We've been asked for a steering servo by a chain of hire tracks that runs 1:10 trucks and 1:8 buggies. Their customers hold full lock against the kerb and land jumps on the front wheels, so ordinary servos don't last. Reckon on 5,000 a year. It should be a standard-size, high-voltage digital servo, working from the usual steering pulse on 6.0 to 7.4 V, or 8.4 V from a fresh pack. At 7.4 V I want 60° in 0.06 s unloaded, 1.83 N·m stalled and 1.09 N·m moving, in bursts of a few seconds. On a 20 mm arm that is 92 N and 54 N. It should also hold 0.4 N·m for as long as somebody leans on the wheel. Steering needs 60° each way, with something to stop it running on if the electronics lose their way. Free play at the output: 1° at most when new.

It has to drop into existing cars. The bay is 40.5 × 20.5 mm and 28 mm deep under the mounting face, open at one end for the lead. Four screws sit on 48 × 10 mm, with standard grommets in 4.5 mm holes. The output is 9.9 mm from the middle, toward the lead, and its tip may stand 18 mm above the mounting face. Arms are the 25-tooth, 5.9 mm kind with an M3 screw, and the plug is the three-way one at 2.54 mm pitch. Keep it under 70 g. Expect dust and -10 to +60 °C; we won't claim it's waterproof.

The tracks' workshops must be able to change a worn gear with small hand tools, without soldering or setting the centre again. We're a small maker of gears and racing parts, so remember that we can't grind a bore under 3 mm once it's hardened, and that every unit is put together by hand.

The designer's answer:

**What the kerb does to the output**

The hard case is a stall at full lock: 1.83 N·m, with 92 N on a 20 mm arm that overhangs the case. The other cases are 1.09 N·m for seconds, and 0.4 N·m held without end. The first sizes teeth, pins and bearings; all three are questions of heat.

**Motor and ratio**

1.83 N·m at stall and 1,000°/s (17.5 rad/s) unloaded mean a peak output of 1.83 × 17.5 / 4 = 8 W. Four meshes at an assumed 92% pass on 72%, so the motor must give about 11 W. I take a bought 12 W coreless motor, 17.4 mm across and 22.1 long: 20,000 rpm, 1.1 Ω, 23.5 mN·m at 6.7 A. An iron-cored rotor is heavier, and the output feels rotor inertia multiplied by the ratio squared.

The ratio is 46/13 × 48/14 × 48/14 × 40/14 = 118.8. That turns 20,000 rpm into 1,010°/s. Lead, bridge and shunt add about 0.07 Ω, which leaves 6.3 A and 22.1 mN·m, or 22.1 × 118.8 × 0.716 = 1.88 N·m with a cold winding.

**Four stages inside 17.9 mm**

Inside 1.05 mm walls the gearbox is 17.9 mm wide. Three stages would each need 4.9:1. With a 14-tooth pinion that is a 69-tooth wheel, 20.7 mm across at module 0.3, wider than the whole case. With four stages the largest wheel measures 16.56 over its tips.

Giving each of the three compound gears its own pin in one row would need 8.3 + 10.8 + 9.3 + 9.3 + 7.1 = 44.8 mm, against 37.4 inside. So gears A and C share a centre pin, and gear B turns on an outer pin 0.45 mm from the motor's axis. Gear B is therefore a hollow hat. It turns over a tower on the gear deck, which bridges the motor pinion and holds the outer pin.

**Teeth and pins**

At stall the last mesh carries 1.83 / 0.008 = 229 N on a 3.8 mm face of module 0.4. With a form factor near 0.35 the root sees about 430 MPa. That rules out plastic and brass, so the wheels, their pinions and the output gear are case-hardened 16MnCr5. The motor pinion is toughened 42CrMo4, because it must survive its press fit.

A hob needs room to run out, and a pinion close against its wheel gives none. So the pinion of each compound gear is hobbed over its full length, its teeth are turned down at one end, and that end is pressed into a toothed hole in the wheel.

The centre pin takes 229 N and 97 N from gear C, on the same side. That puts 215 N on its upper bush. A 2.47 mm pin of hardened 420 stainless then bends with 300 to 380 MPa, depending on how firmly the bushes hold it. Wide brass bushes, turned and knurled, spread the load into the plastic.

**Two bearings for an overhung arm**

A 6 × 10 × 2.5 ball bearing sits in the top cover and a 6 × 12 × 3 inside the output gear, on a boss of the deck. Below the gear, the larger ring would strike wheel A, whose tips pass 3.7 mm from the output's axis. Their middles are 7.7 mm apart. With 92 N at the spline's tip in the worst direction, and 243 N along the line of action of the teeth:

- upper: (92 × 14.15 + 243 × 1.4) / 7.7 = 213 N, static rating 218;
- lower: (92 × 6.45 + 243 × 6.3) / 7.7 = 276 N, static rating 295.

The output gear is metal-injection moulded, since its spline, stop lug and D-shaped socket cannot be turned. Teeth and journals are machined afterwards.

**Play and position**

Hardened bores this small stay as reamed, so the gears need 0.03 mm on their pins. That costs 0.44° at the output. Backlash is least where it counts most, 0.024 mm in the last mesh, and all four meshes add 0.30°. The bearings add about 0.06°.

A 5 kΩ potentiometer hangs under the deck, and its flatted shaft drives straight from the output gear through an acetal coupler. It fits one way only, so the other gears can go back in any position and the centre stays. Its 220° track covers the 180° between the stops.

**A case in four layers**

At 1.09 N·m the motor draws 3.65 A and its winding makes 3.65² × 1.1 = 14.7 W. Through a 1.25 mm nylon wall that is a step of nearly 60 K; through aluminium it is about 0.1 K. So the middle layer is 6063 aluminium, with paste between the motor's shell and a 17.5 mm bore. Its section is constant, so it is extruded, sawn and milled at the ends. The bore and five grooves, 0.6 deep, are machined before it is anodised.

Aluminium throughout would weigh about twice as much per volume in the other layers. Top cover, gear deck and bottom cover are moulded in PA6-GF30, which 5,000 a year supports, and which forms the bearing seats, tower and ears without machining. The motor's face is sunk 1.2 mm into the deck. That leaves 0.3 mm behind its cap and keeps the body 26.7 mm deep under the ears.

**Current, board and wires**

The board, 16.6 × 17 mm, lies beside the motor, pressed against ledges by two foam pads. It measures current through a 5 mΩ shunt, limits it to 6.5 A, and folds a long stall back to 1.5 A. Two wires reach the motor through a notch in the case's web and three rise to the potentiometer, all with slack for the board to lift out. The motor's two end in a keyed plug on the board: soldered there, they would tie in the motor and its pressed-on pinion, and a workshop could not change that gear. Plug and header take 7.4 × 5.8 mm and stand 9.8 high, where 12 mm are free beside the potentiometer's wires. Their 0.64 mm pins are as thick as the servo plug's, which carries the same current. The usual rating is 3 A, so the bursts of 3.65 and 6.5 A exceed it: unless its maker allows them and the heat test bears that out, the motor needs a stronger plug. The two contacts add about 0.01 Ω, under 1% of the circuit. A rubber strain relief, squeezed by the bottom cover, grips the three-core lead. A twist tie holds the lead for delivery.

**Putting it together and changing a gear**

Motor, potentiometer, centre bush and pins go on the deck first, and the deck drops on to the case. Gear A, gear B, the output gear and gear C follow straight down. A shim of 0.1 to 0.3 mm sets the output's end float. Two tall guides on the deck catch the cover before the pins meet their bushes. Two M1.6 screws enter the aluminium from above. The potentiometer's three wires are soldered to the board and the motor's plug is pushed into its header. The board, with its lead, and the strain relief then go in from below, the bottom cover closes the case, and four M2 screws pass up through the stack into the top cover.

For a gear change all six come out, which frees the bottom cover too. The gears then lift off in reverse order. For the motor pinion only gears C and B come off, which bares the two motor screws. The board is swung out below and the plug pulled, and the motor leaves downward through its bore, pinion and all. The new one gets fresh paste. Output gear and potentiometer stay where they are, and so does the centre.

**Check against the brief**

- 60° in 0.06 s: missed from a standstill. It takes 0.059 s by ratio, and running up some 2 g of winding at 7 mm radius adds about 0.002 × 0.007² × 2,094 / 0.0221 = 0.009 s; friction and run-up to be tested. A lower ratio would cost stall torque, so would the buyer accept about 0.07 s?
- 1.83 N·m stalled: missed over a few seconds. Cold, it gives 1.88 if the meshes reach 92%, but 6.3² × 1.1 = 44 W can warm 2 g of copper by over 50 K a second, and 50 K leaves 1.59. The motor must have a lower resistance at the same torque per ampere, and its temperature after a burst is to be worked out. At 1.88 the upper bearing sees 219 N, 1 N over its 218.
- 1.09 N·m moving: within the motor's torque; heating to be tested.
- 0.4 N·m held: 1.5 A gives 0.45; temperature at +60 °C to be tested.
- Play of 1°: 0.80° by calculation, or 0.96° with every centre distance 0.02 mm long; tooth errors come on top, so to be tested.
- Travel: met, with stops at ±90° for the ±60° asked; running into them at speed is to be tested.
- Jump landings: the shock at the arm is to be tested, and the bearings worked out for it.
- Bay and height: met, 39.5 × 20.0 in 40.5 × 20.5, 26.7 of 28 below the mounting face and 15.8 of 18 above.
- Holes, output position, spline, arm screw and plug: met, with 4.5 mm on 48 × 10, 9.9 mm, 25 teeth on 5.9 mm, M3 and 2.54 mm pitch.
- Mass: met, 62.1 g against 70.
- Supply and steering pulse: not shown. The board's circuit and firmware aren't in the model yet, and must be tested from 6.0 to 8.4 V. The hardest stall, at 8.4 V, loads the upper bearing to 226 / 218 = 1.04 times its static rating; handbooks allow about twice the rating where a ball bearing turns slowly and need not run quietly, shocks apart.
- Dust and -10 to +60 °C: lips at the seams and an O-ring on the shaft; to be tested.
- Gear change: met for gears B and C, and for the motor pinion, which is changed with its motor and plug as one spare. For the output gear, and for gear A, which lies partly under it, the pull needed and the centre afterwards are to be tested.
- 5,000 a year: the processes suit it; hand assembly time is to be tested.

The weak spots are my own trades, and stay open. On a fresh 8.4 V pack, 6.5 A allows 1.94 N·m, and the upper bearing then sees 226 N against 218. The flanks of the last two stages reach an estimated 1,800 MPa at stall, above the 1,500 or so that handbooks give for endless life, so long stalls will wear them. Their life is to be worked out, and the faces widened if it is too short. The nylon boss under the lower bearing would bend with 42 MPa if it stood alone; a collar and ribs relieve it, but nylon softens when hot. A stalled motor presses the stop lug on the cover with about 79 MPa, so the stops are for mishaps and normal steering ends short of them. Boss and stops are to be worked out with the strength of hot nylon, and given metal inserts if that falls short.

The stall torque, the motor's plug, the board's circuit and firmware, these weak spots and the buyer's answer on speed hold up the release.

design.py (build123d, millimetres) builds the pieces and their assembly, and ends with product, the parts list, where each made piece names the folder of its shop programs. Its other words: bodies: what moves as one, the first standing still; joins: how the copies of a body hold; joints: a tree, each at 0 in the pose drawn; flexible: thin and springy; stops: copies that meet at the end of a range; couples: gears, screws, belts and cables; cables: drawn only; order: each copy with the way it comes from, and how far; show: about six seconds of the product at work; stands: false if it is held, hung or bolted down; mounted: what a wall, door or bench holds; part_of: the larger machine; in_place: wound, tied or threaded where it sits; yearly: how many are made in a year; spec: the ratings, loads, sizes and flows of such a product; drives: what moves each axis; tools: tool points with their payload. Part 1 of 2:

FILE: design.py
"""Standard-size high-voltage digital servo: coreless motor, four spur stages, 25-tooth spline.

The case pieces share one frame: X along the case toward the lead, Z from the base toward the spline.
"""
from collections import namedtuple
from math import acos, cos, hypot, pi, radians, sin, tan

from build123d import *


# Case: the section of a standard servo bay, in four layers
LENGTH, WIDTH, CORNER, SEAM, BASE_R = 39.5, 20, 1.8, 0.15, 0.7
CASE_Z, DECK_Z, COVER_Z = 2, 22, 24
GROOVE_Z, GROOVE_PITCH, GROOVES, GROOVE_W, GROOVE_DEPTH = 6.8, 3.2, 5, 1.5, 0.6
DRAFT, CORE_DRAFT, STEP_DRAFT = 1, 0.7, 5
ROOT_R = 0.4  # inside corners of the mouldings

# Top cover, outside
SHOULDER_Z, PLATEAU_Z, PANEL_Z, RING_Z, CROWN_Z = 34.6, 35.9, 36.6, 37.8, 38.6
SHOULDER_R, EDGE_R, RING_EDGE_R, BLEND_R, FOOT_R = 0.8, 0.3, 0.15, 0.5, 0.25
PANEL_W, PANEL_BOW_X, PANEL_CORNER_X, PANEL_END_X, PANEL_R = 17.5, -18.3, -17.2, -3.8, 1.5
DISC_D, RING_D, CROWN_D, SHAFT_HOLE = 18.8, 13, 11.1, 6.4
TONGUE_W, TONGUE_TIP_X = 4.3, -3.4
LABEL_X, LABEL_L, LABEL_W, LABEL_R, LABEL_T, LABEL_RECESS = -10.3, 11.4, 15.8, 1.6, 0.1, 0.15
EAR_Z, EAR_T, EAR_SPAN, EAR_W, EAR_R = 26.7, 2.4, 54, 18.8, 1.5
MOUNT_PITCH, MOUNT_HOLE, MOUNT_SLOT = (48, 10), 4.5, 2.9  # standard servo mount, for grommets
RIB_W, RIB_TIP_Z, RIB_ROOT_Z = 1.9, 29.3, 31

# Gears: module, teeth, profile shift, and the backlash that comes off each tooth, least near the output
Gear = namedtuple("Gear", "module teeth shift backlash")
PINION_M, WHEEL_A = Gear(0.3, 13, 0.35, 0.025), Gear(0.3, 46, -0.35, 0.025)
PINION_A, WHEEL_B = Gear(0.3, 14, 0.5, 0.02), Gear(0.3, 48, -0.5, 0.02)
PINION_B, WHEEL_C = Gear(0.3, 14, 0.5, 0.015), Gear(0.3, 48, -0.5, 0.015)
PINION_C, WHEEL_OUT = Gear(0.4, 14, 0.3, 0.012), Gear(0.4, 40, -0.3, 0.012)
PRESSURE_ANGLE = 20


def tip_d(gear):
    return gear.module * (gear.teeth + 2 + 2 * gear.shift)


def root_d(gear):
    return tip_d(gear) - 4.5 * gear.module


def centres(pinion, wheel):
    return pinion.module * (pinion.teeth + wheel.teeth) / 2


def half_pitch(pinion):
    """The turn that puts a gap toward the wheel which the pinion drives."""
    return 180 / pinion.teeth


# Axes. The moulds of deck and top cover are corrected on their first shots until the centres hold 0.02
OUTPUT_X = 9.9
CENTRE_X = OUTPUT_X - centres(PINION_C, WHEEL_OUT)
OUTER_X = CENTRE_X - centres(PINION_A, WHEEL_B)
MOTOR_X = CENTRE_X - centres(PINION_M, WHEEL_A)
TRAVEL = 90  # to each stop

# Motor, with its face sunk into the deck
MOTOR_Z, MOTOR_D, MOTOR_L, CAP_D, CAP_L, NOSE_D, NOSE_L, ROTOR_D = 23.2, 17.4, 22.1, 14.4, 1.9, 6, 1, 2
MOTOR_HOLE_R, MOTOR_HOLE_L, NOSE_PLAY, RECESS_D = 6.2, 2.4, 0.04, 17.6
MOTOR_SCREWS = [(MOTOR_X, y) for y in (MOTOR_HOLE_R, -MOTOR_HOLE_R)]
MOTOR_TAB_X, MOTOR_TAB_Y, MOTOR_TAB_Z = MOTOR_X + 6.65, 4.5, 1.7
PEG_D, PEG_L, PEG_HOLE = 1.2, 0.8, 1.3  # motor and potentiometer each fit one way only
CAP_HOLE = 2.2  # the motor is ordered with it: an anvil pin backs the shaft while the pinion is pressed on

# Pins and their bushes. Each pin is pressed in at its foot and is a push fit at its tip; the gears run on it with 0.03, the least that a hardened bore allows
Bush = namedtuple("Bush", "d length nose_d nose_l bore")
CENTRE_BORE, CENTRE_PIN_D, CENTRE_FOOT_D, CENTRE_FOOT_L, OUTER_BORE, OUTER_PIN_D, PIN_TOP_Z, PIN_HOLE_Z = 2.5, 2.47, 2.52, 1.5, 2, 1.97, 35.6, 35.7
LOWER_BUSH, UPPER_BUSH, OUTER_BUSH = Bush(6, 1.6, 4, 0.35, CENTRE_BORE), Bush(7, 1.7, 4.4, 0.25, CENTRE_PIN_D), Bush(5, 1.35, 3.2, 0.25, OUTER_PIN_D)
BUSH_PRESS, BUSH_WALL, BUSH_MOUTH = 0.04, 1.2, 0.1

# Gear train, levels and faces. Wheels that pass over one another stand GAP apart; each stack floats 0.15
END_PLAY, GAP, MOULD_PLAY, STUB_PRESS, EDGE, LEAD_IN = 0.05, 0.4, 0.2, 0.03, 0.15, 0.3
STUB_A_D, SOCKET_A_D, STUB_C_D, SOCKET_C_D = 4.6, 4, 6, 5
STUB_A_BORE = CENTRE_BORE + STUB_PRESS  # wheel A closes the thin stub of its pinion
A_FACE, B_FACE, OUT_FACE, C_FACE, STUB_B_L, DISH_D, DISH_DEPTH = 1, 1.2, 3.8, 2.2, 2.2, 10.2, 0.9
A_Z = MOTOR_Z + LOWER_BUSH.length + END_PLAY
B_Z = A_Z + A_FACE + GAP
OUT_Z = B_Z + B_FACE + GAP
C_Z = OUT_Z + OUT_FACE + GAP
HAT_D, HAT_H, HAT_BORE, HAT_BORE_H, HUB_D, HUB_BORE, HUB_BORE_H = 10.5, 2.8, 9, 1.9, 6.8, 4.8, 3.2
PINION_A_L, PINION_B_L, PINION_C_L = OUT_Z - END_PLAY - A_Z, C_Z + C_FACE - B_Z - HUB_BORE_H, C_Z + C_FACE - DISH_DEPTH - OUT_Z
PINION_M_Z, PINION_M_L, PINION_M_BORE = A_Z - GAP, 1.7, 1.98
UPPER_BUSH_Z, OUTER_BUSH_Z = OUT_Z + PINION_C_L + END_PLAY, C_Z + C_FACE + 2 * END_PLAY

# Output gear and its two bearings. At stall, with 92 N on the arm in its worst direction, the lower takes 276 N of its static 295, the upper 213 of 218
SPLINE_TEETH, SPLINE_D, SPLINE_ROOT_D, SPLINE_DRAFT, SPLINE_TOP_Z = 25, 5.9, 5.2, 0.02, 42.5  # standard 25T servo spline
ARM_L, ARM_SCREW, ARM_MOUTH, ARM_THREAD_L, ARM_HOLE_L = 20, 3, 3.3, 5, 6.5  # usual arm, on an M3 screw
SHAFT_D, SHAFT_ROOT_R, JOURNAL_TOP_Z, SKIRT_D, SKIRT_L = 6.5, 0.5, 38.1, 14.2, 1
Bearing = namedtuple("Bearing", "d width ring")
BEARING_BORE, UPPER_BEARING, LOWER_BEARING, RELIEF = 6, Bearing(10, 2.5, 0.5), Bearing(12, 3, 0.8), 0.2  # MR106 and MR126, open
UPPER_BEARING_Z, LOWER_BEARING_Z, STEEL_PRESS, BOSS_PRESS, BEARING_SLIP, SHIM_D, SHIM_T = 34.8, OUT_Z - SKIRT_L, 0.01, 0.02, 0.01, 8, 0.2
CRUSH_RIBS, CRUSH_R, CRUSH_PRESS, CRUSH_GAP = 12, 0.8, 0.1, 0.06  # ribs in the upper bearing's seat
COUPLER_Z, COUPLER_L, COUPLER_WALL, COUPLER_PRESS = 30.15, 2.5, 0.8, 0.06  # drives the potentiometer
GRIP_R, GRIP_L, GRIP_PRESS, GRIP_GAP, GRIP_X, GRIP_ANGLE = 0.25, 1.5, 0.04, 0.16, 0.65, 40  # ribs in the coupler's bore
STOP_R, STOP_W, STOP_TOP_Z = 7.2, 2.4, 34.2
ORING_CORD, ORING_SEAT_D, ORING_SEAT_H = 0.6, 7, 0.65

# Top cover, inside
WALL, EAVES_Z, CEILING_Z, LOFT_W, LOFT_X = 1.05, 33.5, 34.6, 15.4, -16
PAD, SIDE_BOSS_D, WHEEL_GAP, BUTTRESS_Z = 1.9, 3.6, 0.3, C_Z + 0.1

# Screws: thread, pitch, length, head across, head high
Screw = namedtuple("Screw", "d pitch length head_d head_h")
TOP_SCREW = Screw(1.6, 0.35, 16, 2.6, 1)
CASE_SCREW, POT_SCREW = Screw(2, 0.4, 28, 3, 0.7), Screw(1.6, 0.35, 4, 2.6, 1)
MOTOR_SCREW = Screw(1.6, 0.35, 3, 3.2, 1.3)
TOP_SCREWS = [(4.1, y) for y in (8.1, -8.1)]
TOP_SEAT_Z, TOP_SEAT_D, TOP_HOLE = 34.8, 3.1, 1.8
TOP_THREAD_L, TOP_DRILL_L = 4, 5.2
CORNER_X, CORNER_Y = 17.3, 7.55
CORNERS = [(sx * CORNER_X, sy * CORNER_Y) for sx in (1, -1) for sy in (1, -1)]
CASE_SEAT_Z, CASE_SEAT_D, CASE_HOLE, CASE_PILOT, CASE_PILOT_L = 0.8, 3.3, 2.3, 1.7, 8

# Centre case, inside
BORE_D, BORE_STOCK, WEB, POCKET_X, POCKET_W = 17.5, 0.2, 1.25, CORNER_X + CASE_HOLE / 2, 2 * CORNER_Y + CASE_HOLE
PORT_D, LEDGE_X, LEDGE_W, LEDGE_Y, PROFILE_R = 3.8, 13.8, 1.5, 7.4, 0.5
WIRE_NOTCH_W, WIRE_NOTCH_Z = 11.5, 4.4

# Gear deck and bottom cover
LIP_T, LIP_H, LIP_GAP, GUIDE_X, GUIDE_L, GUIDE_H = 0.85, 1, 0.08, -6, 14, 3
PLINTH_Z, PLINTH_D, WHEEL_A_ROOM = A_Z - GAP, 19, tip_d(WHEEL_A) + 0.5
TOWER_D, TOWER_Z, TOWER_BORE, TOWER_ROOF_Z = 8.4, B_Z + HAT_BORE_H - GAP, 5.4, PINION_M_Z + PINION_M_L + GAP
POST_D, POST_Z, POST_HOLE, OUTER_PIN_Z = 4.2, B_Z + HUB_BORE_H - END_PLAY, 1.95, 27.3
BOSS_D, BOSS_HOLE, BOSS_TOP_Z, BOSS_COLLAR_D, BOSS_RIB_T, BOSS_RIB_R, BOSS_RIB_Z = 6.8, 3.2, 29.75, 9.6, 1.5, 8.1, LOWER_BEARING_Z - GAP
FLOOR, TRAY_WALL, CRADLE_T, TRAY_LIP_L = 0.8, 1.6, 1, 4

# Potentiometer and board
POT_W, POT_H, POT_NECK_D, POT_NECK_L, POT_SHAFT_D, POT_FLAT, POT_PEG_X = 10, 4.6, 4.9, 0.9, 3, 1, OUTPUT_X + 4
POT_EAR_Z, POT_EAR_T, POT_EAR_D, POT_PILOT, POT_PILOT_Z = 18.7, 0.8, 3.4, 1.4, 23.25
POT_SCREWS = [(OUTPUT_X, y) for y in (6.85, -6.85)]
POT_LUG_Y, POT_LUG_PITCH, POT_LUG_L = -4, 2, 1.5
POT_LOOP_Y, POT_LOOP_R, MOTOR_LOOP_Z, MOTOR_BEND_R = 3.2, 2.6, 16.2, 3  # slack in the wires, so that the board lifts out
BOARD_Z, BOARD_T, BOARD_X0, BOARD_X1, BOARD_W, BOARD_NOTCH = 4.6, 0.8, 0.6, 17.2, 17, (15.6, 5.9)
LEAD_PADS = {"signal": (14.2, 2.7), "plus": (14.2, 0), "minus": (14.2, -2.7)}
HEADER_X, HEADER_PITCH, HEADER_L, HEADER_W, HEADER_H, HEADER_WALL, MATED_H = 3.9, 2.5, 5.75, 7.4, 7, 0.8, 9.8  # the motor's plug, on 0.64 square pins
MOTOR_PADS = [(HEADER_X, y) for y in (HEADER_PITCH / 2, -HEADER_PITCH / 2)]
POT_PADS = [(x, -4.9) for x in (12.5, 10.9, 9.3)]
PAD_X, PAD_Y, PAD_Z, PAD_L, PAD_W, PAD_T = 7.4, 7, 2.5, 8, 3, 3  # foam, squeezed 30%

# Lead
CORE_D, LEAD_Z, RELIEF_W, RELIEF_H, RELIEF_TIP_X = 1.5, 3.7, 6.4, 3.4, 25.1
FLANGE_W, FLANGE_H, FLANGE_IN, FLANGE_OUT = 8, 3.9, 1, 1.8
NECK_SQUEEZE, LEAD_GRIP = 0.4, 0.2  # together 24% of the rubber round the lead
PLUG_L, PLUG_W, PLUG_T, PLUG_PITCH = 15.4, 7.9, 2.7, 2.54  # three-way servo plug, for 0.64 square pins
PLUG_AT, PLUG_HEADING, PLUG_DIP = (35.2, 32.8, 8.95), -73, 20
TIE_AT, TIE_HEADING, TIE_W, TIE_H, TIE_L, TIE_T, TIE_WIRE = (35.4, 43.4, 10), 96, 8.2, 4.8, 7, 0.25, 0.8

UP = (Align.CENTER, Align.CENTER, Align.MIN)
DOWN = (Align.CENTER, Align.CENTER, Align.MAX)


def level(z):
    return Plane.XY.offset(z)


def polar(r, angle):
    return r * cos(angle), r * sin(angle)


def top_edges(part):
    return part.faces().sort_by(Axis.Z)[-1].outer_wire().edges()


def teeth(gear, thinner=0):
    """Involute teeth as a hob leaves them, with one tooth on +X."""
    alpha, pitch = radians(PRESSURE_ANGLE), 2 * pi / gear.teeth
    base, tip, root = gear.module * gear.teeth / 2 * cos(alpha), tip_d(gear) / 2, root_d(gear) / 2
    foot = root + gear.module / 4

    def half(r):
        roll = acos(min(base / r, 1))
        return (pi / 2 + 2 * gear.shift * tan(alpha) - (gear.backlash + thinner) / gear.module) / gear.teeth + tan(alpha) - alpha - tan(roll) + roll

    with BuildSketch(mode=Mode.PRIVATE) as outline:
        with BuildLine():
            for k in range(gear.teeth):
                at = k * pitch
                for side in (-1, 1):
                    ThreePointArc(*[polar(r, at + side * half(r)) for r in (foot, (max(foot, base) + tip) / 2, tip)])
                ThreePointArc(*[polar(tip, at + side * half(tip)) for side in (-1, 0, 1)])
                ThreePointArc(polar(foot, at + half(foot)), polar(root, at + pitch / 2), polar(foot, at + pitch - half(foot)))
        make_face()
    return outline.sketch


def socket(pinion, stub_d, bore):
    """The toothed hole in a wheel that the pinion's turned-down teeth are pressed into."""
    with BuildSketch(mode=Mode.PRIVATE) as hole:
        add(teeth(pinion, STUB_PRESS / 2), rotation=half_pitch(pinion))
        Circle(bore / 2)
        Circle((stub_d - STUB_PRESS) / 2, mode=Mode.INTERSECT)
    return hole.sketch


def tip_chamfer(r, z):
    """What a lead-in takes off the ends of teeth whose tips lie on r."""
    with BuildPart(mode=Mode.PRIVATE) as waste:
        with BuildSketch(Plane.XZ):
            Polygon((r - LEAD_IN, z), (r + LEAD_IN, z - 2 * LEAD_IN), (r + LEAD_IN, z), align=None)
        revolve(axis=Axis.Z)
    return waste.part


def spline(grow=0):
    """The serration that an arm is pushed on to."""
    pitch = 2 * pi / SPLINE_TEETH
    corners = ((SPLINE_ROOT_D, -0.4), (SPLINE_D, -0.08), (SPLINE_D, 0.08), (SPLINE_ROOT_D, 0.4))
    with BuildSketch(mode=Mode.PRIVATE) as outline:
        Polygon(*[polar(d / 2 + grow, (k + share) * pitch) for k in range(SPLINE_TEETH) for d, share in corners], align=None)
    return outline.sketch


def d_shape(grow=0):
    """The section of the potentiometer's flatted shaft, larger by so much all round"""
    with BuildSketch(mode=Mode.PRIVATE) as shape:
        Circle(POT_SHAFT_D / 2 + grow)
        with Locations((0, POT_FLAT + grow)):
            Rectangle(2 * POT_SHAFT_D, POT_SHAFT_D, align=(Align.CENTER, Align.MIN), mode=Mode.SUBTRACT)
    return shape.sketch


def stop_lug():
    """The plan of the lug on the output wheel, inside the root of the teeth"""
    with BuildSketch(mode=Mode.PRIVATE) as lug:
        RectangleRounded(STOP_R, STOP_W, EDGE, align=(Align.MIN, Align.CENTER))
        Circle(BEARING_BORE / 2, mode=Mode.SUBTRACT)
    return lug.sketch


def gear_room(inset=0):
    """The plan of the gearbox: the walls, with a pad in each corner for a case screw."""
    with BuildSketch(mode=Mode.PRIVATE) as room:
        Rectangle(LENGTH - 2 * (WALL + inset), WIDTH - 2 * (WALL + inset))
        with Locations(*[(x * (1 + 3 / CORNER_X), y * (1 + 3 / CORNER_Y)) for x, y in CORNERS]):
            RectangleRounded(2 * (3 + PAD + inset), 2 * (3 + PAD + inset), PAD + inset, mode=Mode.SUBTRACT)
        along, across = room.vertices().group_by(Axis.X), room.vertices().group_by(Axis.Y)
        fillet(along[0] + along[-1] + across[0] + across[-1], max(2 * ROOT_R - inset, RELIEF))
    return room.sketch


def bush_seat(size):
    """The hole that a bush is pressed into, from its mouth upward"""
    r = (size.d - BUSH_PRESS) / 2
    with BuildPart(mode=Mode.PRIVATE) as seat:
        Cylinder(r, size.length - size.nose_l, align=UP)
        Cone(r + EDGE, r, EDGE, align=UP)
    return seat.part


def gearbox():
    """The room inside the top cover"""
    with BuildPart(mode=Mode.PRIVATE) as room:
        extrude(level(COVER_Z) * gear_room(), amount=EAVES_Z - COVER_Z)
        draft(room.faces().filter_by(Plane.XY, reverse=True), level(COVER_Z), CORE_DRAFT)
        fillet(top_edges(room), ROOT_R)
        with BuildSketch(level(EAVES_Z)) as plan:
            with Locations((LOFT_X, 0)):
                Rectangle(OUTPUT_X + LOFT_W / 2 - LOFT_X, LOFT_W, align=(Align.MIN, Align.CENTER))
            fillet(plan.vertices().group_by(Axis.X)[0], 2 * PAD)
            fillet(plan.vertices().group_by(Axis.X)[-1], LOFT_W / 2 - EDGE_R)
        extrude(amount=CEILING_Z - EAVES_Z)
        fillet(top_edges(room), ROOT_R)

        # Bosses of the top screws
        with BuildSketch(level(COVER_Z)):
            with Locations(*TOP_SCREWS):
                Circle(SIDE_BOSS_D / 2)
            with Locations((OUTPUT_X, 0)):
                Circle(tip_d(WHEEL_OUT) / 2 + WHEEL_GAP + 0.1, mode=Mode.SUBTRACT)
        extrude(amount=CEILING_Z - COVER_Z, taper=-CORE_DRAFT, mode=Mode.SUBTRACT)

        # Two buttresses that the stop lug meets
        with BuildSketch(level(BUTTRESS_Z)):
            with Locations((TOP_SCREWS[0][0], 0)):
                Rectangle(OUTPUT_X - STOP_W / 2 - TOP_SCREWS[0][0], WIDTH, align=(Align.MIN, Align.CENTER))
            with Locations((OUTPUT_X, 0)):
                Circle(UPPER_BEARING.d / 2 + WHEEL_GAP + END_PLAY, mode=Mode.SUBTRACT)
            with Locations((CENTRE_X, 0)):
                Circle(tip_d(WHEEL_C) / 2 + WHEEL_GAP, mode=Mode.SUBTRACT)
        extrude(amount=CEILING_Z - BUTTRESS_Z, mode=Mode.SUBTRACT)
    return room.part


def make_top_cover():
    with BuildPart() as panel:
        with BuildSketch(level(SHOULDER_Z)) as plan:
            with BuildLine():
                bow = ThreePointArc((PANEL_CORNER_X, PANEL_W / 2), (PANEL_BOW_X, 0), (PANEL_CORNER_X, -PANEL_W / 2))
                Polyline(bow @ 1, (PANEL_END_X, -PANEL_W / 2), (PANEL_END_X, PANEL_W / 2), bow @ 0)
            make_face()
            fillet(plan.vertices(), PANEL_R)
        extrude(amount=PANEL_Z - SHOULDER_Z, taper=STEP_DRAFT)
        fillet(top_edges(panel), EDGE_R)
    with BuildPart() as plateau:
        with BuildSketch(level(SHOULDER_Z)):
            with Locations(((LABEL_X + OUTPUT_X) / 2, 0)):
                Rectangle(OUTPUT_X - LABEL_X, PANEL_W - 0.1)
        extrude(amount=PLATEAU_Z - SHOULDER_Z, taper=STEP_DRAFT)
        fillet(top_edges(plateau).filter_by(Axis.X), EDGE_R)
    with BuildPart() as crown:
        with BuildSketch(level(SHOULDER_Z - SHOULDER_R)) as plan:
            with Locations((OUTPUT_X, 0)):
                Circle(DISC_D / 2)
            with Locations(((TONGUE_TIP_X + OUTPUT_X) / 2, 0)):
                SlotOverall(OUTPUT_X - TONGUE_TIP_X, TONGUE_W)
            fillet([v for v in plan.vertices() if CENTRE_X < v.X < OUTPUT_X and abs(v.Y) > 1], 2 * EDGE_R)
        extrude(amount=PANEL_Z - SHOULDER_Z + SHOULDER_R)
        fillet(top_edges(crown), EDGE_R)
        for d, foot, top in ((RING_D, PANEL_Z, RING_Z), (CROWN_D, RING_Z, CROWN_Z)):
            with Locations((OUTPUT_X, 0, foot)):
                Cylinder(d / 2, top - foot, align=UP)
            fillet(crown.edges(Select.LAST).filter_by(GeomType.CIRCLE), RING_EDGE_R)
    with BuildPart() as cover:
        with BuildSketch(level(EAR_Z)):
            RectangleRounded(LENGTH, WIDTH, CORNER)
        extrude(amount=SHOULDER_Z - EAR_Z, taper=DRAFT)
        fillet(top_edges(cover), SHOULDER_R)
        with BuildSketch(level(COVER_Z)):
            RectangleRounded(LENGTH, WIDTH, CORNER)
        extrude(amount=EAR_Z - COVER_Z)
        chamfer(cover.edges().group_by(Axis.Z)[0], SEAM)
        add([panel.part, plateau.part, crown.part])

        # A hollow blend round the foot of each step
        for z, steps in ((SHOULDER_Z, (panel, plateau, crown)), (PLATEAU_Z, (panel, crown))):
            ground = cover.faces().filter_by(Plane.XY).filter_by_position(Axis.Z, z - END_PLAY, z + END_PLAY)
            fillet([edge for edge in ground.edges() if any(step.part.is_inside(edge @ 0.5, 1e-4) for step in steps)], FOOT_R)

        # Ears, slotted for grommets, each with a rib and a blend at its root
        with BuildSketch(level(EAR_Z)):
            RectangleRounded(EAR_SPAN, EAR_W, EAR_R)
            with GridLocations(*MOUNT_PITCH, 2, 2):
                Circle(MOUNT_HOLE / 2, mode=Mode.SUBTRACT)
            with GridLocations(EAR_SPAN, MOUNT_PITCH[1], 2, 2):
                Rectangle(EAR_SPAN - MOUNT_PITCH[0], MOUNT_SLOT, mode=Mode.SUBTRACT)
        extrude(amount=EAR_T)
        with BuildSketch(Plane.XZ):
            half = [(EAR_SPAN / 2, EAR_Z + EAR_T), (EAR_SPAN / 2, RIB_TIP_Z), (LENGTH / 2 - EDGE_R, RIB_ROOT_Z)]
            Polygon(*half, *[(-x, z) for x, z in reversed(half)], align=None)
        extrude(amount=RIB_W / 2, both=True)
        with BuildSketch(Plane.XZ):
            with Locations((0, EAR_Z + EAR_T)):
                Rectangle(LENGTH + 2 * BLEND_R - 0.2, BLEND_R, align=(Align.CENTER, Align.MIN))
            with Locations((0, EAR_Z + EAR_T + BLEND_R)), GridLocations(LENGTH + 2 * BLEND_R - 0.2, 0, 2, 1):
                Circle(BLEND_R, mode=Mode.SUBTRACT)
        extrude(amount=WIDTH / 2 - CORNER, both=True)
        with BuildSketch(level(PANEL_Z)):
            with Locations((LABEL_X, 0)):
                RectangleRounded(LABEL_L + 0.2, LABEL_W + 0.2, LABEL_R + 0.1)
        extrude(amount=-LABEL_RECESS, mode=Mode.SUBTRACT)

        add(gearbox(), mode=Mode.SUBTRACT)

        # Seats of the pin bushes, with room for the centre pin's tip. The centre boss reaches down into the dish of wheel C
        with Locations((CENTRE_X, 0, UPPER_BUSH_Z + UPPER_BUSH.nose_l)):
            Cylinder(UPPER_BUSH.d / 2 + BUSH_WALL, CEILING_Z - UPPER_BUSH_Z, align=UP)
            add(bush_seat(UPPER_BUSH), mode=Mode.SUBTRACT)
            Cylinder(CENTRE_BORE / 2 + END_PLAY, PIN_HOLE_Z - UPPER_BUSH_Z - UPPER_BUSH.nose_l, align=UP, mode=Mode.SUBTRACT)
        with Locations((OUTER_X, 0, OUTER_BUSH_Z + OUTER_BUSH.nose_l)):
            add(bush_seat(OUTER_BUSH), mode=Mode.SUBTRACT)

        # Seats of the bearing and the O-ring
        seat_r, seat_l = UPPER_BEARING.d / 2, UPPER_BEARING_Z + UPPER_BEARING.width - CEILING_Z
        with BuildSketch(level(CEILING_Z).shift_origin((OUTPUT_X, 0, CEILING_Z))):
            Circle(seat_r + CRUSH_GAP / 2)
            with PolarLocations(seat_r - CRUSH_PRESS / 2 + CRUSH_R, CRUSH_RIBS):
                Circle(CRUSH_R, mode=Mode.SUBTRACT)
        extrude(amount=seat_l, mode=Mode.SUBTRACT)
        with Locations((OUTPUT_X, 0, CEILING_Z)):
            Cone(seat_r + LEAD_IN, seat_r - RELIEF, RELIEF + LEAD_IN, align=UP, mode=Mode.SUBTRACT)
            Cylinder(seat_r - UPPER_BEARING.ring, seat_l + EDGE, align=UP, mode=Mode.SUBTRACT)
            Cylinder(ORING_SEAT_D / 2, seat_l + EDGE + ORING_SEAT_H, align=UP, mode=Mode.SUBTRACT)
            Cylinder(SHAFT_HOLE / 2, CROWN_Z - CEILING_Z, align=UP, mode=Mode.SUBTRACT)

        # Screw holes
        with Locations(*[(x, y, TOP_SEAT_Z) for x, y in TOP_SCREWS]):
            Cylinder(TOP_SEAT_D / 2, CROWN_Z - TOP_SEAT_Z, align=UP, mode=Mode.SUBTRACT)
            Cone(TOP_HOLE / 2 + 0.05, TOP_HOLE / 2 - 0.05, TOP_SEAT_Z - COVER_Z, align=DOWN, mode=Mode.SUBTRACT)
        with Locations(*[(x, y, COVER_Z) for x, y in CORNERS]):
            Cylinder(CASE_PILOT / 2, CASE_PILOT_L, align=UP, mode=Mode.SUBTRACT)
            Cone(CASE_HOLE / 2, CASE_PILOT / 2, CASE_SCREW.pitch, align=UP, mode=Mode.SUBTRACT)
    return cover.part


def motor_room():
    """What the motor's face, nose and pinion take out of the deck"""
    with BuildPart(mode=Mode.PRIVATE) as room:
        with Locations((MOTOR_X, 0, DECK_Z)):
            Cylinder(RECESS_D / 2, MOTOR_Z - DECK_Z, align=UP)
            Cylinder((NOSE_D + NOSE_PLAY) / 2, PLINTH_Z - DECK_Z, align=UP)
            Cone(TOWER_BORE / 2 + END_PLAY, TOWER_BORE / 2, TOWER_ROOF_Z - DECK_Z, align=UP)
        with Locations((MOTOR_X, 0, MOTOR_Z)):
            Cone((NOSE_D + NOSE_PLAY) / 2 + EDGE, (NOSE_D + NOSE_PLAY) / 2, EDGE, align=UP)
    return room.part


def make_gear_deck():
    """Only its edge is seen."""
    with BuildPart() as guide:
        Box(GUIDE_L, LIP_T, GUIDE_H, align=UP)
        chamfer(top_edges(guide).sort_by(Axis.Y)[-1], GAP)
    with BuildPart() as deck:
        with BuildSketch(level(DECK_Z)):
            RectangleRounded(LENGTH, WIDTH, CORNER)
        extrude(amount=COVER_Z - DECK_Z)
        chamfer(deck.edges().filter_by(Plane.XY), SEAM)

        # Lip into the top cover, with two tall guides that take the cover before the pins meet their bushes; lips into the centre case
        with BuildSketch(level(COVER_Z)):
            add(gear_room(LIP_GAP))
            add(gear_room(LIP_GAP + LIP_T), mode=Mode.SUBTRACT)
            with Locations((TOP_SCREWS[0][0], 0)):
                Rectangle(SIDE_BOSS_D + 2 * EDGE_R, WIDTH, mode=Mode.SUBTRACT)
        extrude(amount=LIP_H)
        chamfer(deck.edges().group_by(Axis.Z)[-1], LEAD_IN)
        with Locations((GUIDE_X, 0, COVER_Z)), PolarLocations(WIDTH / 2 - WALL - LIP_GAP - LIP_T / 2, 2, start_angle=90):
            add(guide.part, rotation=(0, 0, -90))
        with BuildSketch(level(DECK_Z)):
            with Locations((POCKET_X - LIP_GAP - LIP_T / 2, 0)):
                Rectangle(LIP_T, 2 * (CORNER_Y - PAD))
            with Locations(*[(OUTPUT_X, side * (POCKET_W / 2 - LIP_GAP - LIP_T / 2)) for side in (1, -1)]):
                Rectangle(POT_EAR_D + 2 * LIP_H, LIP_T)
        extrude(amount=-LIP_H, taper=STEP_DRAFT)

        # The floor is raised over the motor and round the centre bush
        with BuildSketch(level(COVER_Z)):
            with Locations((MOTOR_X, 0)):
                Circle(PLINTH_D / 2)
            with Locations((CENTRE_X, 0)):
                Circle(LOWER_BUSH.d / 2 + BUSH_WALL)
            add(gear_room(LIP_GAP + LIP_T / 2), mode=Mode.INTERSECT)
        extrude(amount=PLINTH_Z - COVER_Z)

        # Tower behind the motor pinion, with a post for the outer pin. Both stand clear of wheel A, which drops straight on to its pin
        for d, foot, top, room in ((TOWER_D, PLINTH_Z, TOWER_Z, WHEEL_A_ROOM), (POST_D, TOWER_Z, POST_Z, WHEEL_A_ROOM + 2 * END_PLAY)):
            with BuildSketch(level(foot)):
                with Locations((OUTER_X, 0)):
                    Circle(d / 2)
                with Locations((CENTRE_X, 0)):
                    Circle(room / 2, mode=Mode.SUBTRACT)
            extrude(amount=top - foot, taper=CORE_DRAFT)
        with Locations((OUTER_X, 0, POST_Z)):
            Cylinder(POST_HOLE / 2, POST_Z - OUTER_PIN_Z, align=DOWN, mode=Mode.SUBTRACT)
            Cone(POST_HOLE / 2, POST_HOLE / 2 + EDGE, EDGE, align=DOWN, mode=Mode.SUBTRACT)

        # The motor is centred by its nose, clocked by a peg, and drawn up by two screws
        add(motor_room(), mode=Mode.SUBTRACT)
        with Locations((MOTOR_X - MOTOR_HOLE_R, 0, MOTOR_Z)):
            Cone(PEG_D / 2 - 0.1, PEG_D / 2, PEG_L, align=DOWN)
        with Locations(*[(x, y, MOTOR_Z) for x, y in MOTOR_SCREWS]):
            Cylinder(TOP_HOLE / 2, PLINTH_Z - MOTOR_Z, align=UP, mode=Mode.SUBTRACT)

        # Seat of the centre bush; its floor is the half beside the motor
        with Locations((CENTRE_X, 0, MOTOR_Z + LOWER_BUSH.length - LOWER_BUSH.nose_l)):
            add(bush_seat(LOWER_BUSH), rotation=(180, 0, 0), mode=Mode.SUBTRACT)

        # Boss that the lower bearing is pushed on to, hollow for the potentiometer's shaft. A collar, clear of wheel A, leads its load into three ribs
        with BuildSketch(level(COVER_Z)):
            with Locations((OUTPUT_X, 0)):
                Circle(BOSS_D / 2)
        extrude(amount=LOWER_BEARING_Z - COVER_Z)
        with Locations((OUTPUT_X, 0, LOWER_BEARING_Z)):
            Cylinder((BEARING_BORE + BOSS_PRESS) / 2, BOSS_TOP_Z - LOWER_BEARING_Z, align=UP)
        chamfer(top_edges(deck), LEAD_IN)
        with BuildSketch(level(COVER_Z)):
            with Locations((OUTPUT_X, 0)):
                Circle(BOSS_COLLAR_D / 2)
                with PolarLocations(BOSS_RIB_R, 3, start_angle=-90, angular_range=180, endpoint=True):
                    Rectangle(BOSS_RIB_R - BEARING_BORE / 2, BOSS_RIB_T, align=(Align.MAX, Align.CENTER))
            with Locations((CENTRE_X, 0)):
                Circle(WHEEL_A_ROOM / 2 + WHEEL_GAP, mode=Mode.SUBTRACT)
        extrude(amount=BOSS_RIB_Z - COVER_Z, taper=DRAFT)
        with Locations((OUTPUT_X, 0, DECK_Z)):
            Cone(BOSS_HOLE / 2 + 0.15, BOSS_HOLE / 2, BOSS_TOP_Z - DECK_Z, align=UP, mode=Mode.SUBTRACT)
            Cylinder(POT_NECK_D / 2 + END_PLAY, POT_NECK_L + 0.1, align=UP, mode=Mode.SUBTRACT)
        with Locations((POT_PEG_X, 0, DECK_Z)):
            Cylinder(PEG_HOLE / 2, PEG_L + MOULD_PLAY, align=UP, mode=Mode.SUBTRACT)

        # Screw bosses of the potentiometer, and holes for the case's screws
        with Locations(*[(x, y, POT_EAR_Z + POT_EAR_T) for x, y in POT_SCREWS]):
            Cylinder(POT_EAR_D / 2, DECK_Z - POT_EAR_Z - POT_EAR_T, align=UP)
            Cylinder(POT_PILOT / 2, POT_PILOT_Z - POT_EAR_Z - POT_EAR_T, align=UP, mode=Mode.SUBTRACT)
        with BuildSketch(level(DECK_Z)):
            with Locations(*CORNERS):
                Circle(CASE_HOLE / 2)
            with Locations(*TOP_SCREWS):
                Circle(TOP_HOLE / 2)
        extrude(amount=COVER_Z - DECK_Z, mode=Mode.SUBTRACT)
    return deck.part


def case_profile():
    """The extruded section: the motor's bore with two screw channels, and the pocket of the board"""
    with BuildSketch(mode=Mode.PRIVATE) as bore:
        with Locations((MOTOR_X, 0)):
            Circle(BORE_D / 2 - BORE_STOCK)
        for x, y in CORNERS[2:]:
            SlotCenterPoint(((x + MOTOR_X) / 2, y / 2), (x, y), CASE_HOLE)
        fillet([v for v in bore.vertices() if v.X < MOTOR_X and abs(v.Y) > 1 and hypot(v.X - MOTOR_X, v.Y) < BORE_D / 2], PROFILE_R)
    with BuildSketch(mode=Mode.PRIVATE) as pocket:
        with Locations(((POCKET_X + MOTOR_X) / 2, 0)):
            RectangleRounded(POCKET_X - MOTOR_X, POCKET_W, CASE_HOLE / 2)
        with Locations((MOTOR_X, 0)):
            Circle(BORE_D / 2 + WEB, mode=Mode.SUBTRACT)
        with Locations(*TOP_SCREWS):
            Circle(PORT_D / 2, mode=Mode.SUBTRACT)
        with Locations((LEDGE_X, POCKET_W / 2), (LEDGE_X, -POCKET_W / 2)):
            SlotOverall(POCKET_W - 2 * LEDGE_Y, LEDGE_W, rotation=90, mode=Mode.SUBTRACT)
        fillet([v for v in pocket.vertices() if abs(abs(v.Y) - POCKET_W / 2) < 1e-4 and v.X < CORNER_X - 1], PROFILE_R - 0.1)
    with BuildSketch(mode=Mode.PRIVATE) as profile:
        RectangleRounded(LENGTH, WIDTH, CORNER)
        add([bore.sketch, pocket.sketch], mode=Mode.SUBTRACT)
    return profile.sketch


def make_centre_case():
    with BuildPart() as case:
        extrude(level(CASE_Z) * case_profile(), amount=DECK_Z - CASE_Z)
        with BuildSketch(*[level(GROOVE_Z + k * GROOVE_PITCH) for k in range(GROOVES)]):
            Rectangle(LENGTH + 2, WIDTH + 2)
            RectangleRounded(LENGTH - 2 * GROOVE_DEPTH, WIDTH - 2 * GROOVE_DEPTH, CORNER - GROOVE_DEPTH, mode=Mode.SUBTRACT)
        extrude(amount=GROOVE_W / 2, both=True, mode=Mode.SUBTRACT)

        # Motor bore with its lead-in, and the threads of the top screws
        with Locations((MOTOR_X, 0, DECK_Z)):
            Cylinder(BORE_D / 2, DECK_Z - CASE_Z, align=DOWN, mode=Mode.SUBTRACT)
            Cone(BORE_D / 2, BORE_D / 2 + EDGE_R, EDGE_R, align=DOWN, mode=Mode.SUBTRACT)
        with Locations(*[(x, y, DECK_Z) for x, y in TOP_SCREWS]):
            Cylinder(TOP_SCREW.d / 2, TOP_THREAD_L, align=DOWN, mode=Mode.SUBTRACT)
            Cylinder((TOP_SCREW.d - TOP_SCREW.pitch) / 2, TOP_DRILL_L, align=DOWN, mode=Mode.SUBTRACT)

        # Ports and ribs cut back as ledges for the board; notches for the motor's wires and the lead
        with Locations(((BOARD_X0 + BOARD_X1) / 2, 0, CASE_Z)):
            Box(BOARD_X1 - BOARD_X0, POCKET_W, BOARD_Z + BOARD_T - CASE_Z, align=UP, mode=Mode.SUBTRACT)
        with Locations((CENTRE_X, 0, CASE_Z)):
            Box(4 * WEB, WIRE_NOTCH_W, WIRE_NOTCH_Z - CASE_Z, align=UP, mode=Mode.SUBTRACT)
        with Locations((LENGTH / 2, 0, CASE_Z)):
            Box(4 * WEB, RELIEF_W, RELIEF_H, align=UP, mode=Mode.SUBTRACT)
    return case.part


def make_bottom_cover():
    """Only its edge is seen."""
    with BuildPart() as tray:
        with BuildSketch():
            RectangleRounded(LENGTH, WIDTH, CORNER)
        extrude(amount=CASE_Z)
        fillet(tray.edges().group_by(Axis.Z)[0], BASE_R)
        chamfer(top_edges(tray), SEAM)
        extrude(level(FLOOR) * gear_room(TRAY_WALL - WALL), amount=CASE_Z - FLOOR, mode=Mode.SUBTRACT)
        fillet(tray.edges(Select.LAST).group_by(Axis.Z)[0], ROOT_R)

        # A spigot that enters the bore behind the motor, and two lips that enter the pocket
        with BuildSketch(level(FLOOR)):
            with Locations((MOTOR_X, 0)):
                Circle(BORE_D / 2 - LIP_GAP)
                Circle(BORE_D / 2 - LIP_GAP - CRADLE_T, mode=Mode.SUBTRACT)
            with Locations((CENTRE_X, 0)):
                Rectangle(BORE_D / 2, WIRE_NOTCH_W, mode=Mode.SUBTRACT)
            with Locations(*[(LEDGE_X - 0.2, side * (POCKET_W / 2 - LIP_GAP - LIP_T / 2)) for side in (1, -1)]):
                Rectangle(TRAY_LIP_L, LIP_T)
        extrude(amount=MOTOR_Z - MOTOR_L + CAP_L - MOULD_PLAY - FLOOR)
        chamfer(tray.edges().group_by(Axis.Z)[-1], RELIEF)
        with Locations((PAD_X, PAD_Y, FLOOR), (PAD_X, -PAD_Y, FLOOR)):
            Box(PAD_L + 2 * EDGE_R, PAD_W, PAD_Z - FLOOR, align=UP)  # shelves for the board's pads
        with Locations(*CORNERS):
            Cylinder(CASE_SEAT_D / 2, CASE_SEAT_Z, align=UP, mode=Mode.SUBTRACT)
            Cylinder(CASE_SCREW.d / 2 + 0.1, CASE_Z, align=UP, mode=Mode.SUBTRACT)
    return tray.part


def spline_end():
    """The serrated end of the output, with a cone that leads bearing and O-ring on to the journal. The wheel's underside is z = 0."""
    top, foot = SPLINE_TOP_Z - OUT_Z, JOURNAL_TOP_Z - OUT_Z
    with BuildPart(mode=Mode.PRIVATE) as end:
        loft([level(foot) * spline(SPLINE_DRAFT), level(top) * spline(-SPLINE_DRAFT)], ruled=True)  # drafted for its mould
        with Locations((0, 0, foot)):
            Cone((BEARING_BORE - BEARING_SLIP) / 2, SPLINE_ROOT_D / 2 - END_PLAY, CROWN_Z - JOURNAL_TOP_Z, align=UP)
    return end.part


def make_output_gear():
    """Wheel, stop lug, shaft and spline in one."""
    top, seat_r = SPLINE_TOP_Z - OUT_Z, (LOWER_BEARING.d - STEEL_PRESS) / 2
    with BuildPart() as gear:
        extrude(teeth(WHEEL_OUT), amount=OUT_FACE)
        Cylinder(SHAFT_D / 2, UPPER_BEARING_Z - SHIM_T - OUT_Z, align=UP)
        fillet(gear.edges(Select.LAST).filter_by(GeomType.CIRCLE).sort_by(Axis.Z)[0], SHAFT_ROOT_R)
        extrude(stop_lug(), amount=STOP_TOP_Z - OUT_Z)
        Cylinder((BEARING_BORE - BEARING_SLIP) / 2, JOURNAL_TOP_Z - OUT_Z, align=UP)
        add(spline_end())
        add(tip_chamfer(SPLINE_D / 2, top), mode=Mode.SUBTRACT)
        with Locations((0, 0, top)):
            Cylinder(ARM_SCREW / 2, ARM_THREAD_L, align=DOWN, mode=Mode.SUBTRACT)
            Cylinder(ARM_SCREW / 2 - 0.25, ARM_HOLE_L, align=DOWN, mode=Mode.SUBTRACT)
            Cone(0, ARM_MOUTH / 2, ARM_MOUTH / 2, align=DOWN, mode=Mode.SUBTRACT)

        # Skirt with the seat of the lower bearing, and the socket of the potentiometer's coupler
        with Locations((0, 0, -SKIRT_L)):
            Cylinder(SKIRT_D / 2, SKIRT_L, align=UP)
            Cylinder(seat_r, LOWER_BEARING.width, align=UP, mode=Mode.SUBTRACT)
            Cone(seat_r + LEAD_IN, seat_r, LEAD_IN, align=UP, mode=Mode.SUBTRACT)
            Cylinder(LOWER_BEARING.d / 2 - LOWER_BEARING.ring, LOWER_BEARING.width + RELIEF, align=UP, mode=Mode.SUBTRACT)
        extrude(d_shape(COUPLER_WALL), amount=COUPLER_Z + COUPLER_L - OUT_Z, mode=Mode.SUBTRACT)
    return gear.part


def make_pot_coupler():
    """Pressed into the output gear along its axis. Only four ribs grip the flatted shaft, so that a light push fits it, one way only"""
    stand = GRIP_R - GRIP_PRESS / 2
    on_flat = [(side * GRIP_X, POT_FLAT + stand) for side in (1, -1)]
    on_round = [polar(POT_SHAFT_D / 2 + stand, radians(side * GRIP_ANGLE - 90)) for side in (1, -1)]
    with BuildPart() as coupler:
        extrude(d_shape(COUPLER_WALL + COUPLER_PRESS / 2), amount=COUPLER_L)
        chamfer(top_edges(coupler), LEAD_IN)
        extrude(d_shape(GRIP_GAP / 2), amount=COUPLER_L, mode=Mode.SUBTRACT)
        chamfer(coupler.faces().sort_by(Axis.Z)[0].inner_wires()[0].edges(), LEAD_IN)
        with Locations(*[(x, y, COUPLER_L - GRIP_L) for x, y in on_flat + on_round]):
            Cylinder(GRIP_R, GRIP_L, align=UP)
            Cone(0, GRIP_R, 2 * GRIP_R, align=DOWN)
    return coupler.part


def pinion(gear, length, bore, stub_d=0, stub_l=0, stub_bore=0):
    """Teeth over the whole length, turned down at the lower end where the wheel is pressed on, and chamfered at the upper"""
    with BuildPart() as part:
        extrude(teeth(gear), amount=length)
        if stub_l:
            with BuildSketch():
                Circle(tip_d(gear))
                Circle(stub_d / 2, mode=Mode.SUBTRACT)
            extrude(amount=stub_l, mode=Mode.SUBTRACT)
        add(tip_chamfer(tip_d(gear) / 2, length), mode=Mode.SUBTRACT)
        Cylinder(bore / 2, length, align=UP, mode=Mode.SUBTRACT)
        if stub_bore:
            Cylinder(stub_bore / 2, stub_l, align=UP, mode=Mode.SUBTRACT)
    return part.part


def make_motor_pinion():
    return pinion(PINION_M, PINION_M_L, PINION_M_BORE)


def make_pinion_a():
    return pinion(PINION_A, PINION_A_L, CENTRE_BORE, STUB_A_D, A_FACE, STUB_A_BORE)


def make_pinion_b():
    return pinion(PINION_B, PINION_B_L, OUTER_BORE, STUB_A_D, STUB_B_L)


def make_pinion_c():
    return pinion(PINION_C, PINION_C_L, CENTRE_BORE, STUB_C_D, C_FACE - DISH_DEPTH)


def make_wheel_a():
    with BuildPart() as wheel:
        extrude(teeth(WHEEL_A), amount=A_FACE)
        extrude(socket(PINION_A, STUB_A_D, SOCKET_A_D), amount=A_FACE, mode=Mode.SUBTRACT)
    return wheel.part


def make_wheel_b():
    """A stepped hat that clears the deck's tower"""
    with BuildPart() as wheel:
        extrude(teeth(WHEEL_B), amount=B_FACE)
        Cylinder(HAT_D / 2, HAT_H, align=UP)
        Cylinder(HUB_D / 2, HUB_BORE_H + STUB_B_L, align=UP)
        Cylinder(HAT_BORE / 2, HAT_BORE_H, align=UP, mode=Mode.SUBTRACT)
        Cylinder(HUB_BORE / 2, HUB_BORE_H, align=UP, mode=Mode.SUBTRACT)
        extrude(level(HUB_BORE_H) * socket(PINION_B, STUB_A_D, SOCKET_A_D), amount=STUB_B_L, mode=Mode.SUBTRACT)
    return wheel.part


def make_wheel_c():
    """Dished toward the top cover, for the boss of the upper bush"""
    with BuildPart() as wheel:
        extrude(teeth(WHEEL_C), amount=C_FACE)
        Cylinder(DISH_D / 2, DISH_DEPTH, align=UP, mode=Mode.SUBTRACT)
        extrude(socket(PINION_C, STUB_C_D, SOCKET_C_D), amount=C_FACE, mode=Mode.SUBTRACT)
    return wheel.part


def pin(d, length, foot_d=0, foot_l=0):
    with BuildPart() as part:
        Cylinder(d / 2, length, align=UP)
        if foot_l:
            Cylinder(foot_d / 2, foot_l, align=UP)
        chamfer(part.edges().group_by(Axis.Z)[0], EDGE)
        chamfer(top_edges(part), LEAD_IN)
    return part.part


def make_centre_pin():
    """At stall it takes 215 N at the upper bush and 116 N at the lower, and bends with 300 MPa."""
    return pin(CENTRE_PIN_D, PIN_TOP_Z - MOTOR_Z, CENTRE_FOOT_D, CENTRE_FOOT_L)


def make_outer_pin():
    return pin(OUTER_PIN_D, PIN_TOP_Z - OUTER_PIN_Z)  # the knurl on its foot is drawn smooth


def bush(size):
    """A wide body that spreads the pin's load into the plastic, and a nose at z = 0 that the gear runs against"""
    with BuildPart() as part:
        Cylinder(size.nose_d / 2, size.nose_l, align=UP)
        with Locations((0, 0, size.length)):
            Cylinder(size.d / 2, size.length - size.nose_l, align=DOWN)  # its knurl is drawn smooth
        chamfer(top_edges(part), EDGE)
        Cylinder(size.bore / 2, size.length, align=UP, mode=Mode.SUBTRACT)
        chamfer(part.edges(Select.LAST).filter_by(GeomType.CIRCLE).group_by(SortBy.RADIUS)[0], BUSH_MOUTH)
    return part.part


def make_lower_centre_bush():
    return bush(LOWER_BUSH)


def make_upper_centre_bush():
    return bush(UPPER_BUSH)


def make_pin_bush():
    return bush(OUTER_BUSH)


def make_strain_relief():
    """Rubber, drawn as moulded: the bottom cover squeezes its neck into the notch of the centre case, and so on to the lead."""
    with BuildPart() as relief:
        with BuildSketch(Plane.YZ.offset(POCKET_X)):
            with Locations((0, LEAD_Z)):
                Rectangle(RELIEF_W + NECK_SQUEEZE, RELIEF_H + NECK_SQUEEZE)
        extrude(amount=LENGTH / 2 - POCKET_X)
        with BuildSketch(Plane.YZ.offset(LENGTH / 2)):
            with Locations((0, LEAD_Z)):
                RectangleRounded(RELIEF_W, RELIEF_H, EDGE_R)
        extrude(amount=RELIEF_TIP_X - LENGTH / 2, taper=1.5)
        for x, thick in ((POCKET_X, -FLANGE_IN), (LENGTH / 2, FLANGE_OUT)):
            with BuildSketch(Plane.YZ.offset(x)):
                with Locations((0, CASE_Z + FLANGE_H / 2)):
                    RectangleRounded(FLANGE_W, FLANGE_H, EDGE_R)
            extrude(amount=thick)
        with BuildSketch(Plane.YZ):
            with Locations((0, LEAD_Z)):
                SlotOverall(3 * CORE_D - LEAD_GRIP, CORE_D - LEAD_GRIP)
        extrude(amount=RELIEF_TIP_X, mode=Mode.SUBTRACT)
    return relief.part


def make_label():
    with BuildPart() as label:
        with BuildSketch():
            RectangleRounded(LABEL_L, LABEL_W, LABEL_R)
        extrude(amount=LABEL_T)
    return label.part


def make_board_pad():
    """Foam, drawn as it is cut; the board squeezes it"""
    with BuildPart() as pad:
        with BuildSketch():
            RectangleRounded(PAD_L, PAD_W, PROFILE_R)
        extrude(amount=PAD_T)
    return pad.part


def make_board():
    with BuildPart() as board:
        with BuildSketch() as plan:
            (x, y), w = BOARD_NOTCH, BOARD_W / 2
            Polygon((BOARD_X0, -w), (x, -w), (x, -y), (BOARD_X1, -y), (BOARD_X1, y), (x, y), (x, w), (BOARD_X0, w), align=None)
            fillet(plan.vertices(), 0.6)
        extrude(amount=BOARD_T)
    return board.part


# Bought pieces


def make_motor_stator():
    """Steel shell with brush cap, and the hollow magnet on its bearing tube. The front face is z = 0"""
    run, shell, step = ROTOR_D / 2 + 0.02, MOTOR_D / 2, CAP_L - MOTOR_L
    with BuildPart() as stator:
        with BuildSketch(Plane.XZ):
            Polygon((0, -MOTOR_L), (CAP_D / 2, -MOTOR_L), (CAP_D / 2, step), (shell, step), (shell, -EDGE_R), (shell - EDGE_R, 0),
                    (NOSE_D / 2, 0), (NOSE_D / 2, NOSE_L - RELIEF), (NOSE_D / 2 - RELIEF, NOSE_L), (run, NOSE_L), (run, -2), (1.6, -2), (1.6, -13), (run, -13),
                    (run, -15.7), (6.7, -15.7), (6.7, -2.8), (7.8, -2.8), (7.8, -19.2), (2.4, -19.2), (2.4, -21), (0, -21), align=None)
        revolve(axis=Axis.Z)
        with Locations((0, 0, -MOTOR_L)):
            Cylinder(CAP_HOLE / 2, CAP_L, align=UP, mode=Mode.SUBTRACT)
        with Locations(*[(0, y) for _, y in MOTOR_SCREWS]):
            Cylinder(MOTOR_SCREW.d / 2, MOTOR_HOLE_L, align=DOWN, mode=Mode.SUBTRACT)
        with Locations((-MOTOR_HOLE_R, 0)):
            Cylinder(PEG_HOLE / 2, PEG_L + MOULD_PLAY, align=DOWN, mode=Mode.SUBTRACT)
        with Locations(*[(MOTOR_TAB_X - MOTOR_X - 1, side * MOTOR_TAB_Y, MOTOR_TAB_Z - MOTOR_Z) for side in (1, -1)]):
            Box(2, 1.2, 0.4)  # solder tabs
    return stator.part

def make_motor_rotor():
    """Shaft, commutator and the cup of the winding"""
    tip = PINION_M_Z + PINION_M_L - MOTOR_Z
    with BuildPart() as rotor:
        with BuildSketch(Plane.XZ):
            Polygon((0, -20.8), (1.8, -20.8), (1.8, -17.2), (7.5, -17.2), (7.5, -3.1), (7, -3.1), (7, -15.9), (ROTOR_D / 2, -15.9),
                    (ROTOR_D / 2, tip - EDGE), (ROTOR_D / 2 - EDGE, tip), (0, tip), align=None)
        revolve(axis=Axis.Z)
    return rotor.part


def make_pot_body():
    """The face that lies against the deck is z = 0"""
    with BuildPart() as body:
        with BuildSketch():
            RectangleRounded(POT_W, POT_W, 1.5)
        extrude(amount=-POT_H)
        Cylinder(POT_NECK_D / 2, POT_NECK_L, align=UP)
        with Locations((POT_PEG_X - OUTPUT_X, 0)):
            Cone(PEG_D / 2, PEG_D / 2 - 0.1, PEG_L, align=UP)
        with BuildSketch(level(POT_EAR_Z - DECK_Z)):
            SlotCenterToCenter(2 * POT_SCREWS[0][1], POT_EAR_D, rotation=90)
            with Locations(*[(0, y) for _, y in POT_SCREWS]):
                Circle(TOP_HOLE / 2, mode=Mode.SUBTRACT)
        extrude(amount=POT_EAR_T)
        with Locations(*[(k * POT_LUG_PITCH, POT_LUG_Y, -POT_H) for k in (1, 0, -1)]):
            Box(1, 0.3, POT_LUG_L, align=DOWN)  # solder lugs
        with Locations((0, 0, 1 - POT_H)):
            Cylinder(POT_SHAFT_D / 2 + 0.02, POT_H, align=UP, mode=Mode.SUBTRACT)
    return body.part


def make_pot_shaft():
    flat_z, top = BOSS_TOP_Z - DECK_Z, COUPLER_Z + COUPLER_L - MOULD_PLAY - DECK_Z
    with BuildPart() as shaft:
        with Locations((0, 0, top)):
            Cylinder(POT_SHAFT_D / 2, top + POT_H - 1 - END_PLAY, align=DOWN)
        chamfer(top_edges(shaft), LEAD_IN)
        with Locations((0, POT_FLAT, flat_z)):
            Box(POT_SHAFT_D, POT_SHAFT_D, top, align=(Align.CENTER, Align.MIN, Align.MIN), mode=Mode.SUBTRACT)
    return shaft.part


def bearing_ring(size, inner):
    """A ring of an open miniature ball bearing."""
    with BuildPart() as ring:
        with BuildSketch():
            Circle(BEARING_BORE / 2 + size.ring if inner else size.d / 2)
            Circle(BEARING_BORE / 2 if inner else size.d / 2 - size.ring, mode=Mode.SUBTRACT)
        extrude(amount=size.width)
        chamfer(ring.edges().filter_by(GeomType.CIRCLE).group_by(SortBy.RADIUS)[0 if inner else -1], 0.1)
        if not inner:
            with BuildSketch(level(EDGE)):
                Circle(size.d / 2 - size.ring)
                Circle(BEARING_BORE / 2 + size.ring + 0.02, mode=Mode.SUBTRACT)
            extrude(amount=size.width - 2 * EDGE)
    return ring.part


def make_output_shim():
    """Chosen from 0.1, 0.2 and 0.3 to set the output's end float"""
    with BuildPart() as shim:
        Cylinder(SHIM_D / 2, SHIM_T, align=UP)
        Hole(BEARING_BORE / 2)
    return shim.part


def make_o_ring():
    with BuildPart() as ring:
        Torus((BEARING_BORE + ORING_CORD) / 2, ORING_CORD / 2)
    return ring.part


def screw(size):
    """A precision screw with a small pan head and a cross recess."""
    with BuildPart() as part:
        Cylinder(size.head_d / 2, size.head_h, align=UP)
        fillet(top_edges(part), size.head_h / 2)
        Cylinder(size.d / 2, size.length, align=DOWN)
        chamfer(part.edges().group_by(Axis.Z)[0], size.pitch / 2)
        with BuildSketch(Plane.XZ.offset(-0.2), Plane.YZ.offset(-0.2)):
            with Locations((0, size.head_h)):
                Trapezoid(0.7 * size.head_d, 0.9, 55, rotation=180, align=(Align.CENTER, Align.MIN))
        extrude(amount=0.4, mode=Mode.SUBTRACT)
    return part.part


def make_motor_header():
    """Soldered to the board, whose top is z = 0; a slot in one wall keys the plug"""
    with BuildPart() as header:
        Box(HEADER_L, HEADER_W, HEADER_H, align=UP)
        with Locations((0, 0, HEADER_WALL)):
            Box(HEADER_L - 2 * HEADER_WALL, HEADER_W - 2 * HEADER_WALL, HEADER_H, align=UP, mode=Mode.SUBTRACT)
            Box(HEADER_L, 2, HEADER_H, align=(Align.MIN, Align.CENTER, Align.MIN), mode=Mode.SUBTRACT)
        with Locations(*[(0, y, 0) for _, y in MOTOR_PADS]):
            Box(0.64, 0.64, HEADER_H - HEADER_WALL, align=UP)
    return header.part


def make_motor_plug():
    """Drawn in its header, with the board's top at z = 0. Its contacts grip the pins, and a rib lets it in one way only"""
    with BuildPart() as plug:
        with Locations((0, 0, HEADER_WALL)):
            Box(HEADER_L - 2 * HEADER_WALL - 0.2, HEADER_W - 2 * HEADER_WALL - 0.2, MATED_H - HEADER_WALL, align=UP)
            Box(HEADER_L / 2, 1.8, MATED_H - HEADER_WALL, align=(Align.MIN, Align.CENTER, Align.MIN))
        with Locations(*[(0, y, 0) for _, y in MOTOR_PADS]):
            Box(0.6, 0.6, HEADER_H, align=UP, mode=Mode.SUBTRACT)
    return plug.part


def make_plug_housing():
    """The wires enter at x = 0 and the receiver's pins at the far end; the three ways stand above one another."""
    ways = [(0, k * PLUG_PITCH) for k in (1, 0, -1)]
    with BuildPart() as housing:
        with BuildSketch(Plane.YZ) as section:
            Rectangle(PLUG_T, PLUG_W)
            chamfer(section.vertices().group_by(Axis.X)[0], EDGE_R)  # keys the plug
        extrude(amount=PLUG_L)
        with Locations((0, -PLUG_T / 2, 0)):
            Box(0.7 * PLUG_L, 0.4, PLUG_W, mode=Mode.SUBTRACT)  # step behind the grip
        for side, length in ((1.6, PLUG_L - 0.8), (0.9, PLUG_L)):
            with BuildSketch(Plane.YZ):
                with Locations(*ways):
                    Rectangle(side, side)
            extrude(amount=length, mode=Mode.SUBTRACT)
    return housing.part


def make_plug_contact():
    with BuildPart() as contact:  # crimp socket
        with BuildSketch(Plane.YZ.offset(PLUG_L - 0.8)):
            Rectangle(1.6, 1.6)
        extrude(amount=3 - PLUG_L)
        with BuildSketch(Plane.YZ.offset(PLUG_L)):
            Rectangle(0.64, 0.64)
        extrude(amount=-PLUG_L / 2, mode=Mode.SUBTRACT)
    return contact.part


def make_twist_tie():
    """The foil band round the hank, with its folded end and the ridge of its wire; the lead runs along X."""
    with BuildPart() as tie:
        with BuildSketch(Plane.YZ):
            RectangleRounded(TIE_W + 2 * TIE_T, TIE_H + 2 * TIE_T, 1 + TIE_T)
            with Locations(((TIE_W + 1) / 2, 1)):
                Rectangle(1, 2 * TIE_T)
            RectangleRounded(TIE_W, TIE_H, 1, mode=Mode.SUBTRACT)
        extrude(amount=TIE_L / 2, both=True)
        with BuildSketch(Plane.YZ):
            RectangleRounded(TIE_W + 4 * TIE_T, TIE_H + 4 * TIE_T, 1 + 2 * TIE_T)
            RectangleRounded(TIE_W, TIE_H, 1, mode=Mode.SUBTRACT)
        extrude(amount=TIE_WIRE / 2, both=True)
    return tie.part


LIE = Location((0, 0, WIDTH / 2), (90, 0, 0))
OUTWARD, INWARD = [0, -1, 0], [0, 1, 0]
PLUG = Pos(*PLUG_AT) * Rot(Z=PLUG_HEADING) * Rot(Y=PLUG_DIP)
TIE = Pos(*TIE_AT) * Rot(Z=TIE_HEADING)


def at(x, y, z, turn=0):
    return LIE * Pos(x, y, z) * Rot(Z=turn)


def point(x, y, z):
    return [x, -z, y + WIDTH / 2]


def wire(d, finish, *stations):
    """A wire inside the case: each station is a point and a direction in the case's frame."""
    return {"d": d, "finish": finish, "through": [["case", point(*p), [way[0], -way[2], way[1]]] for p, way in stations]}
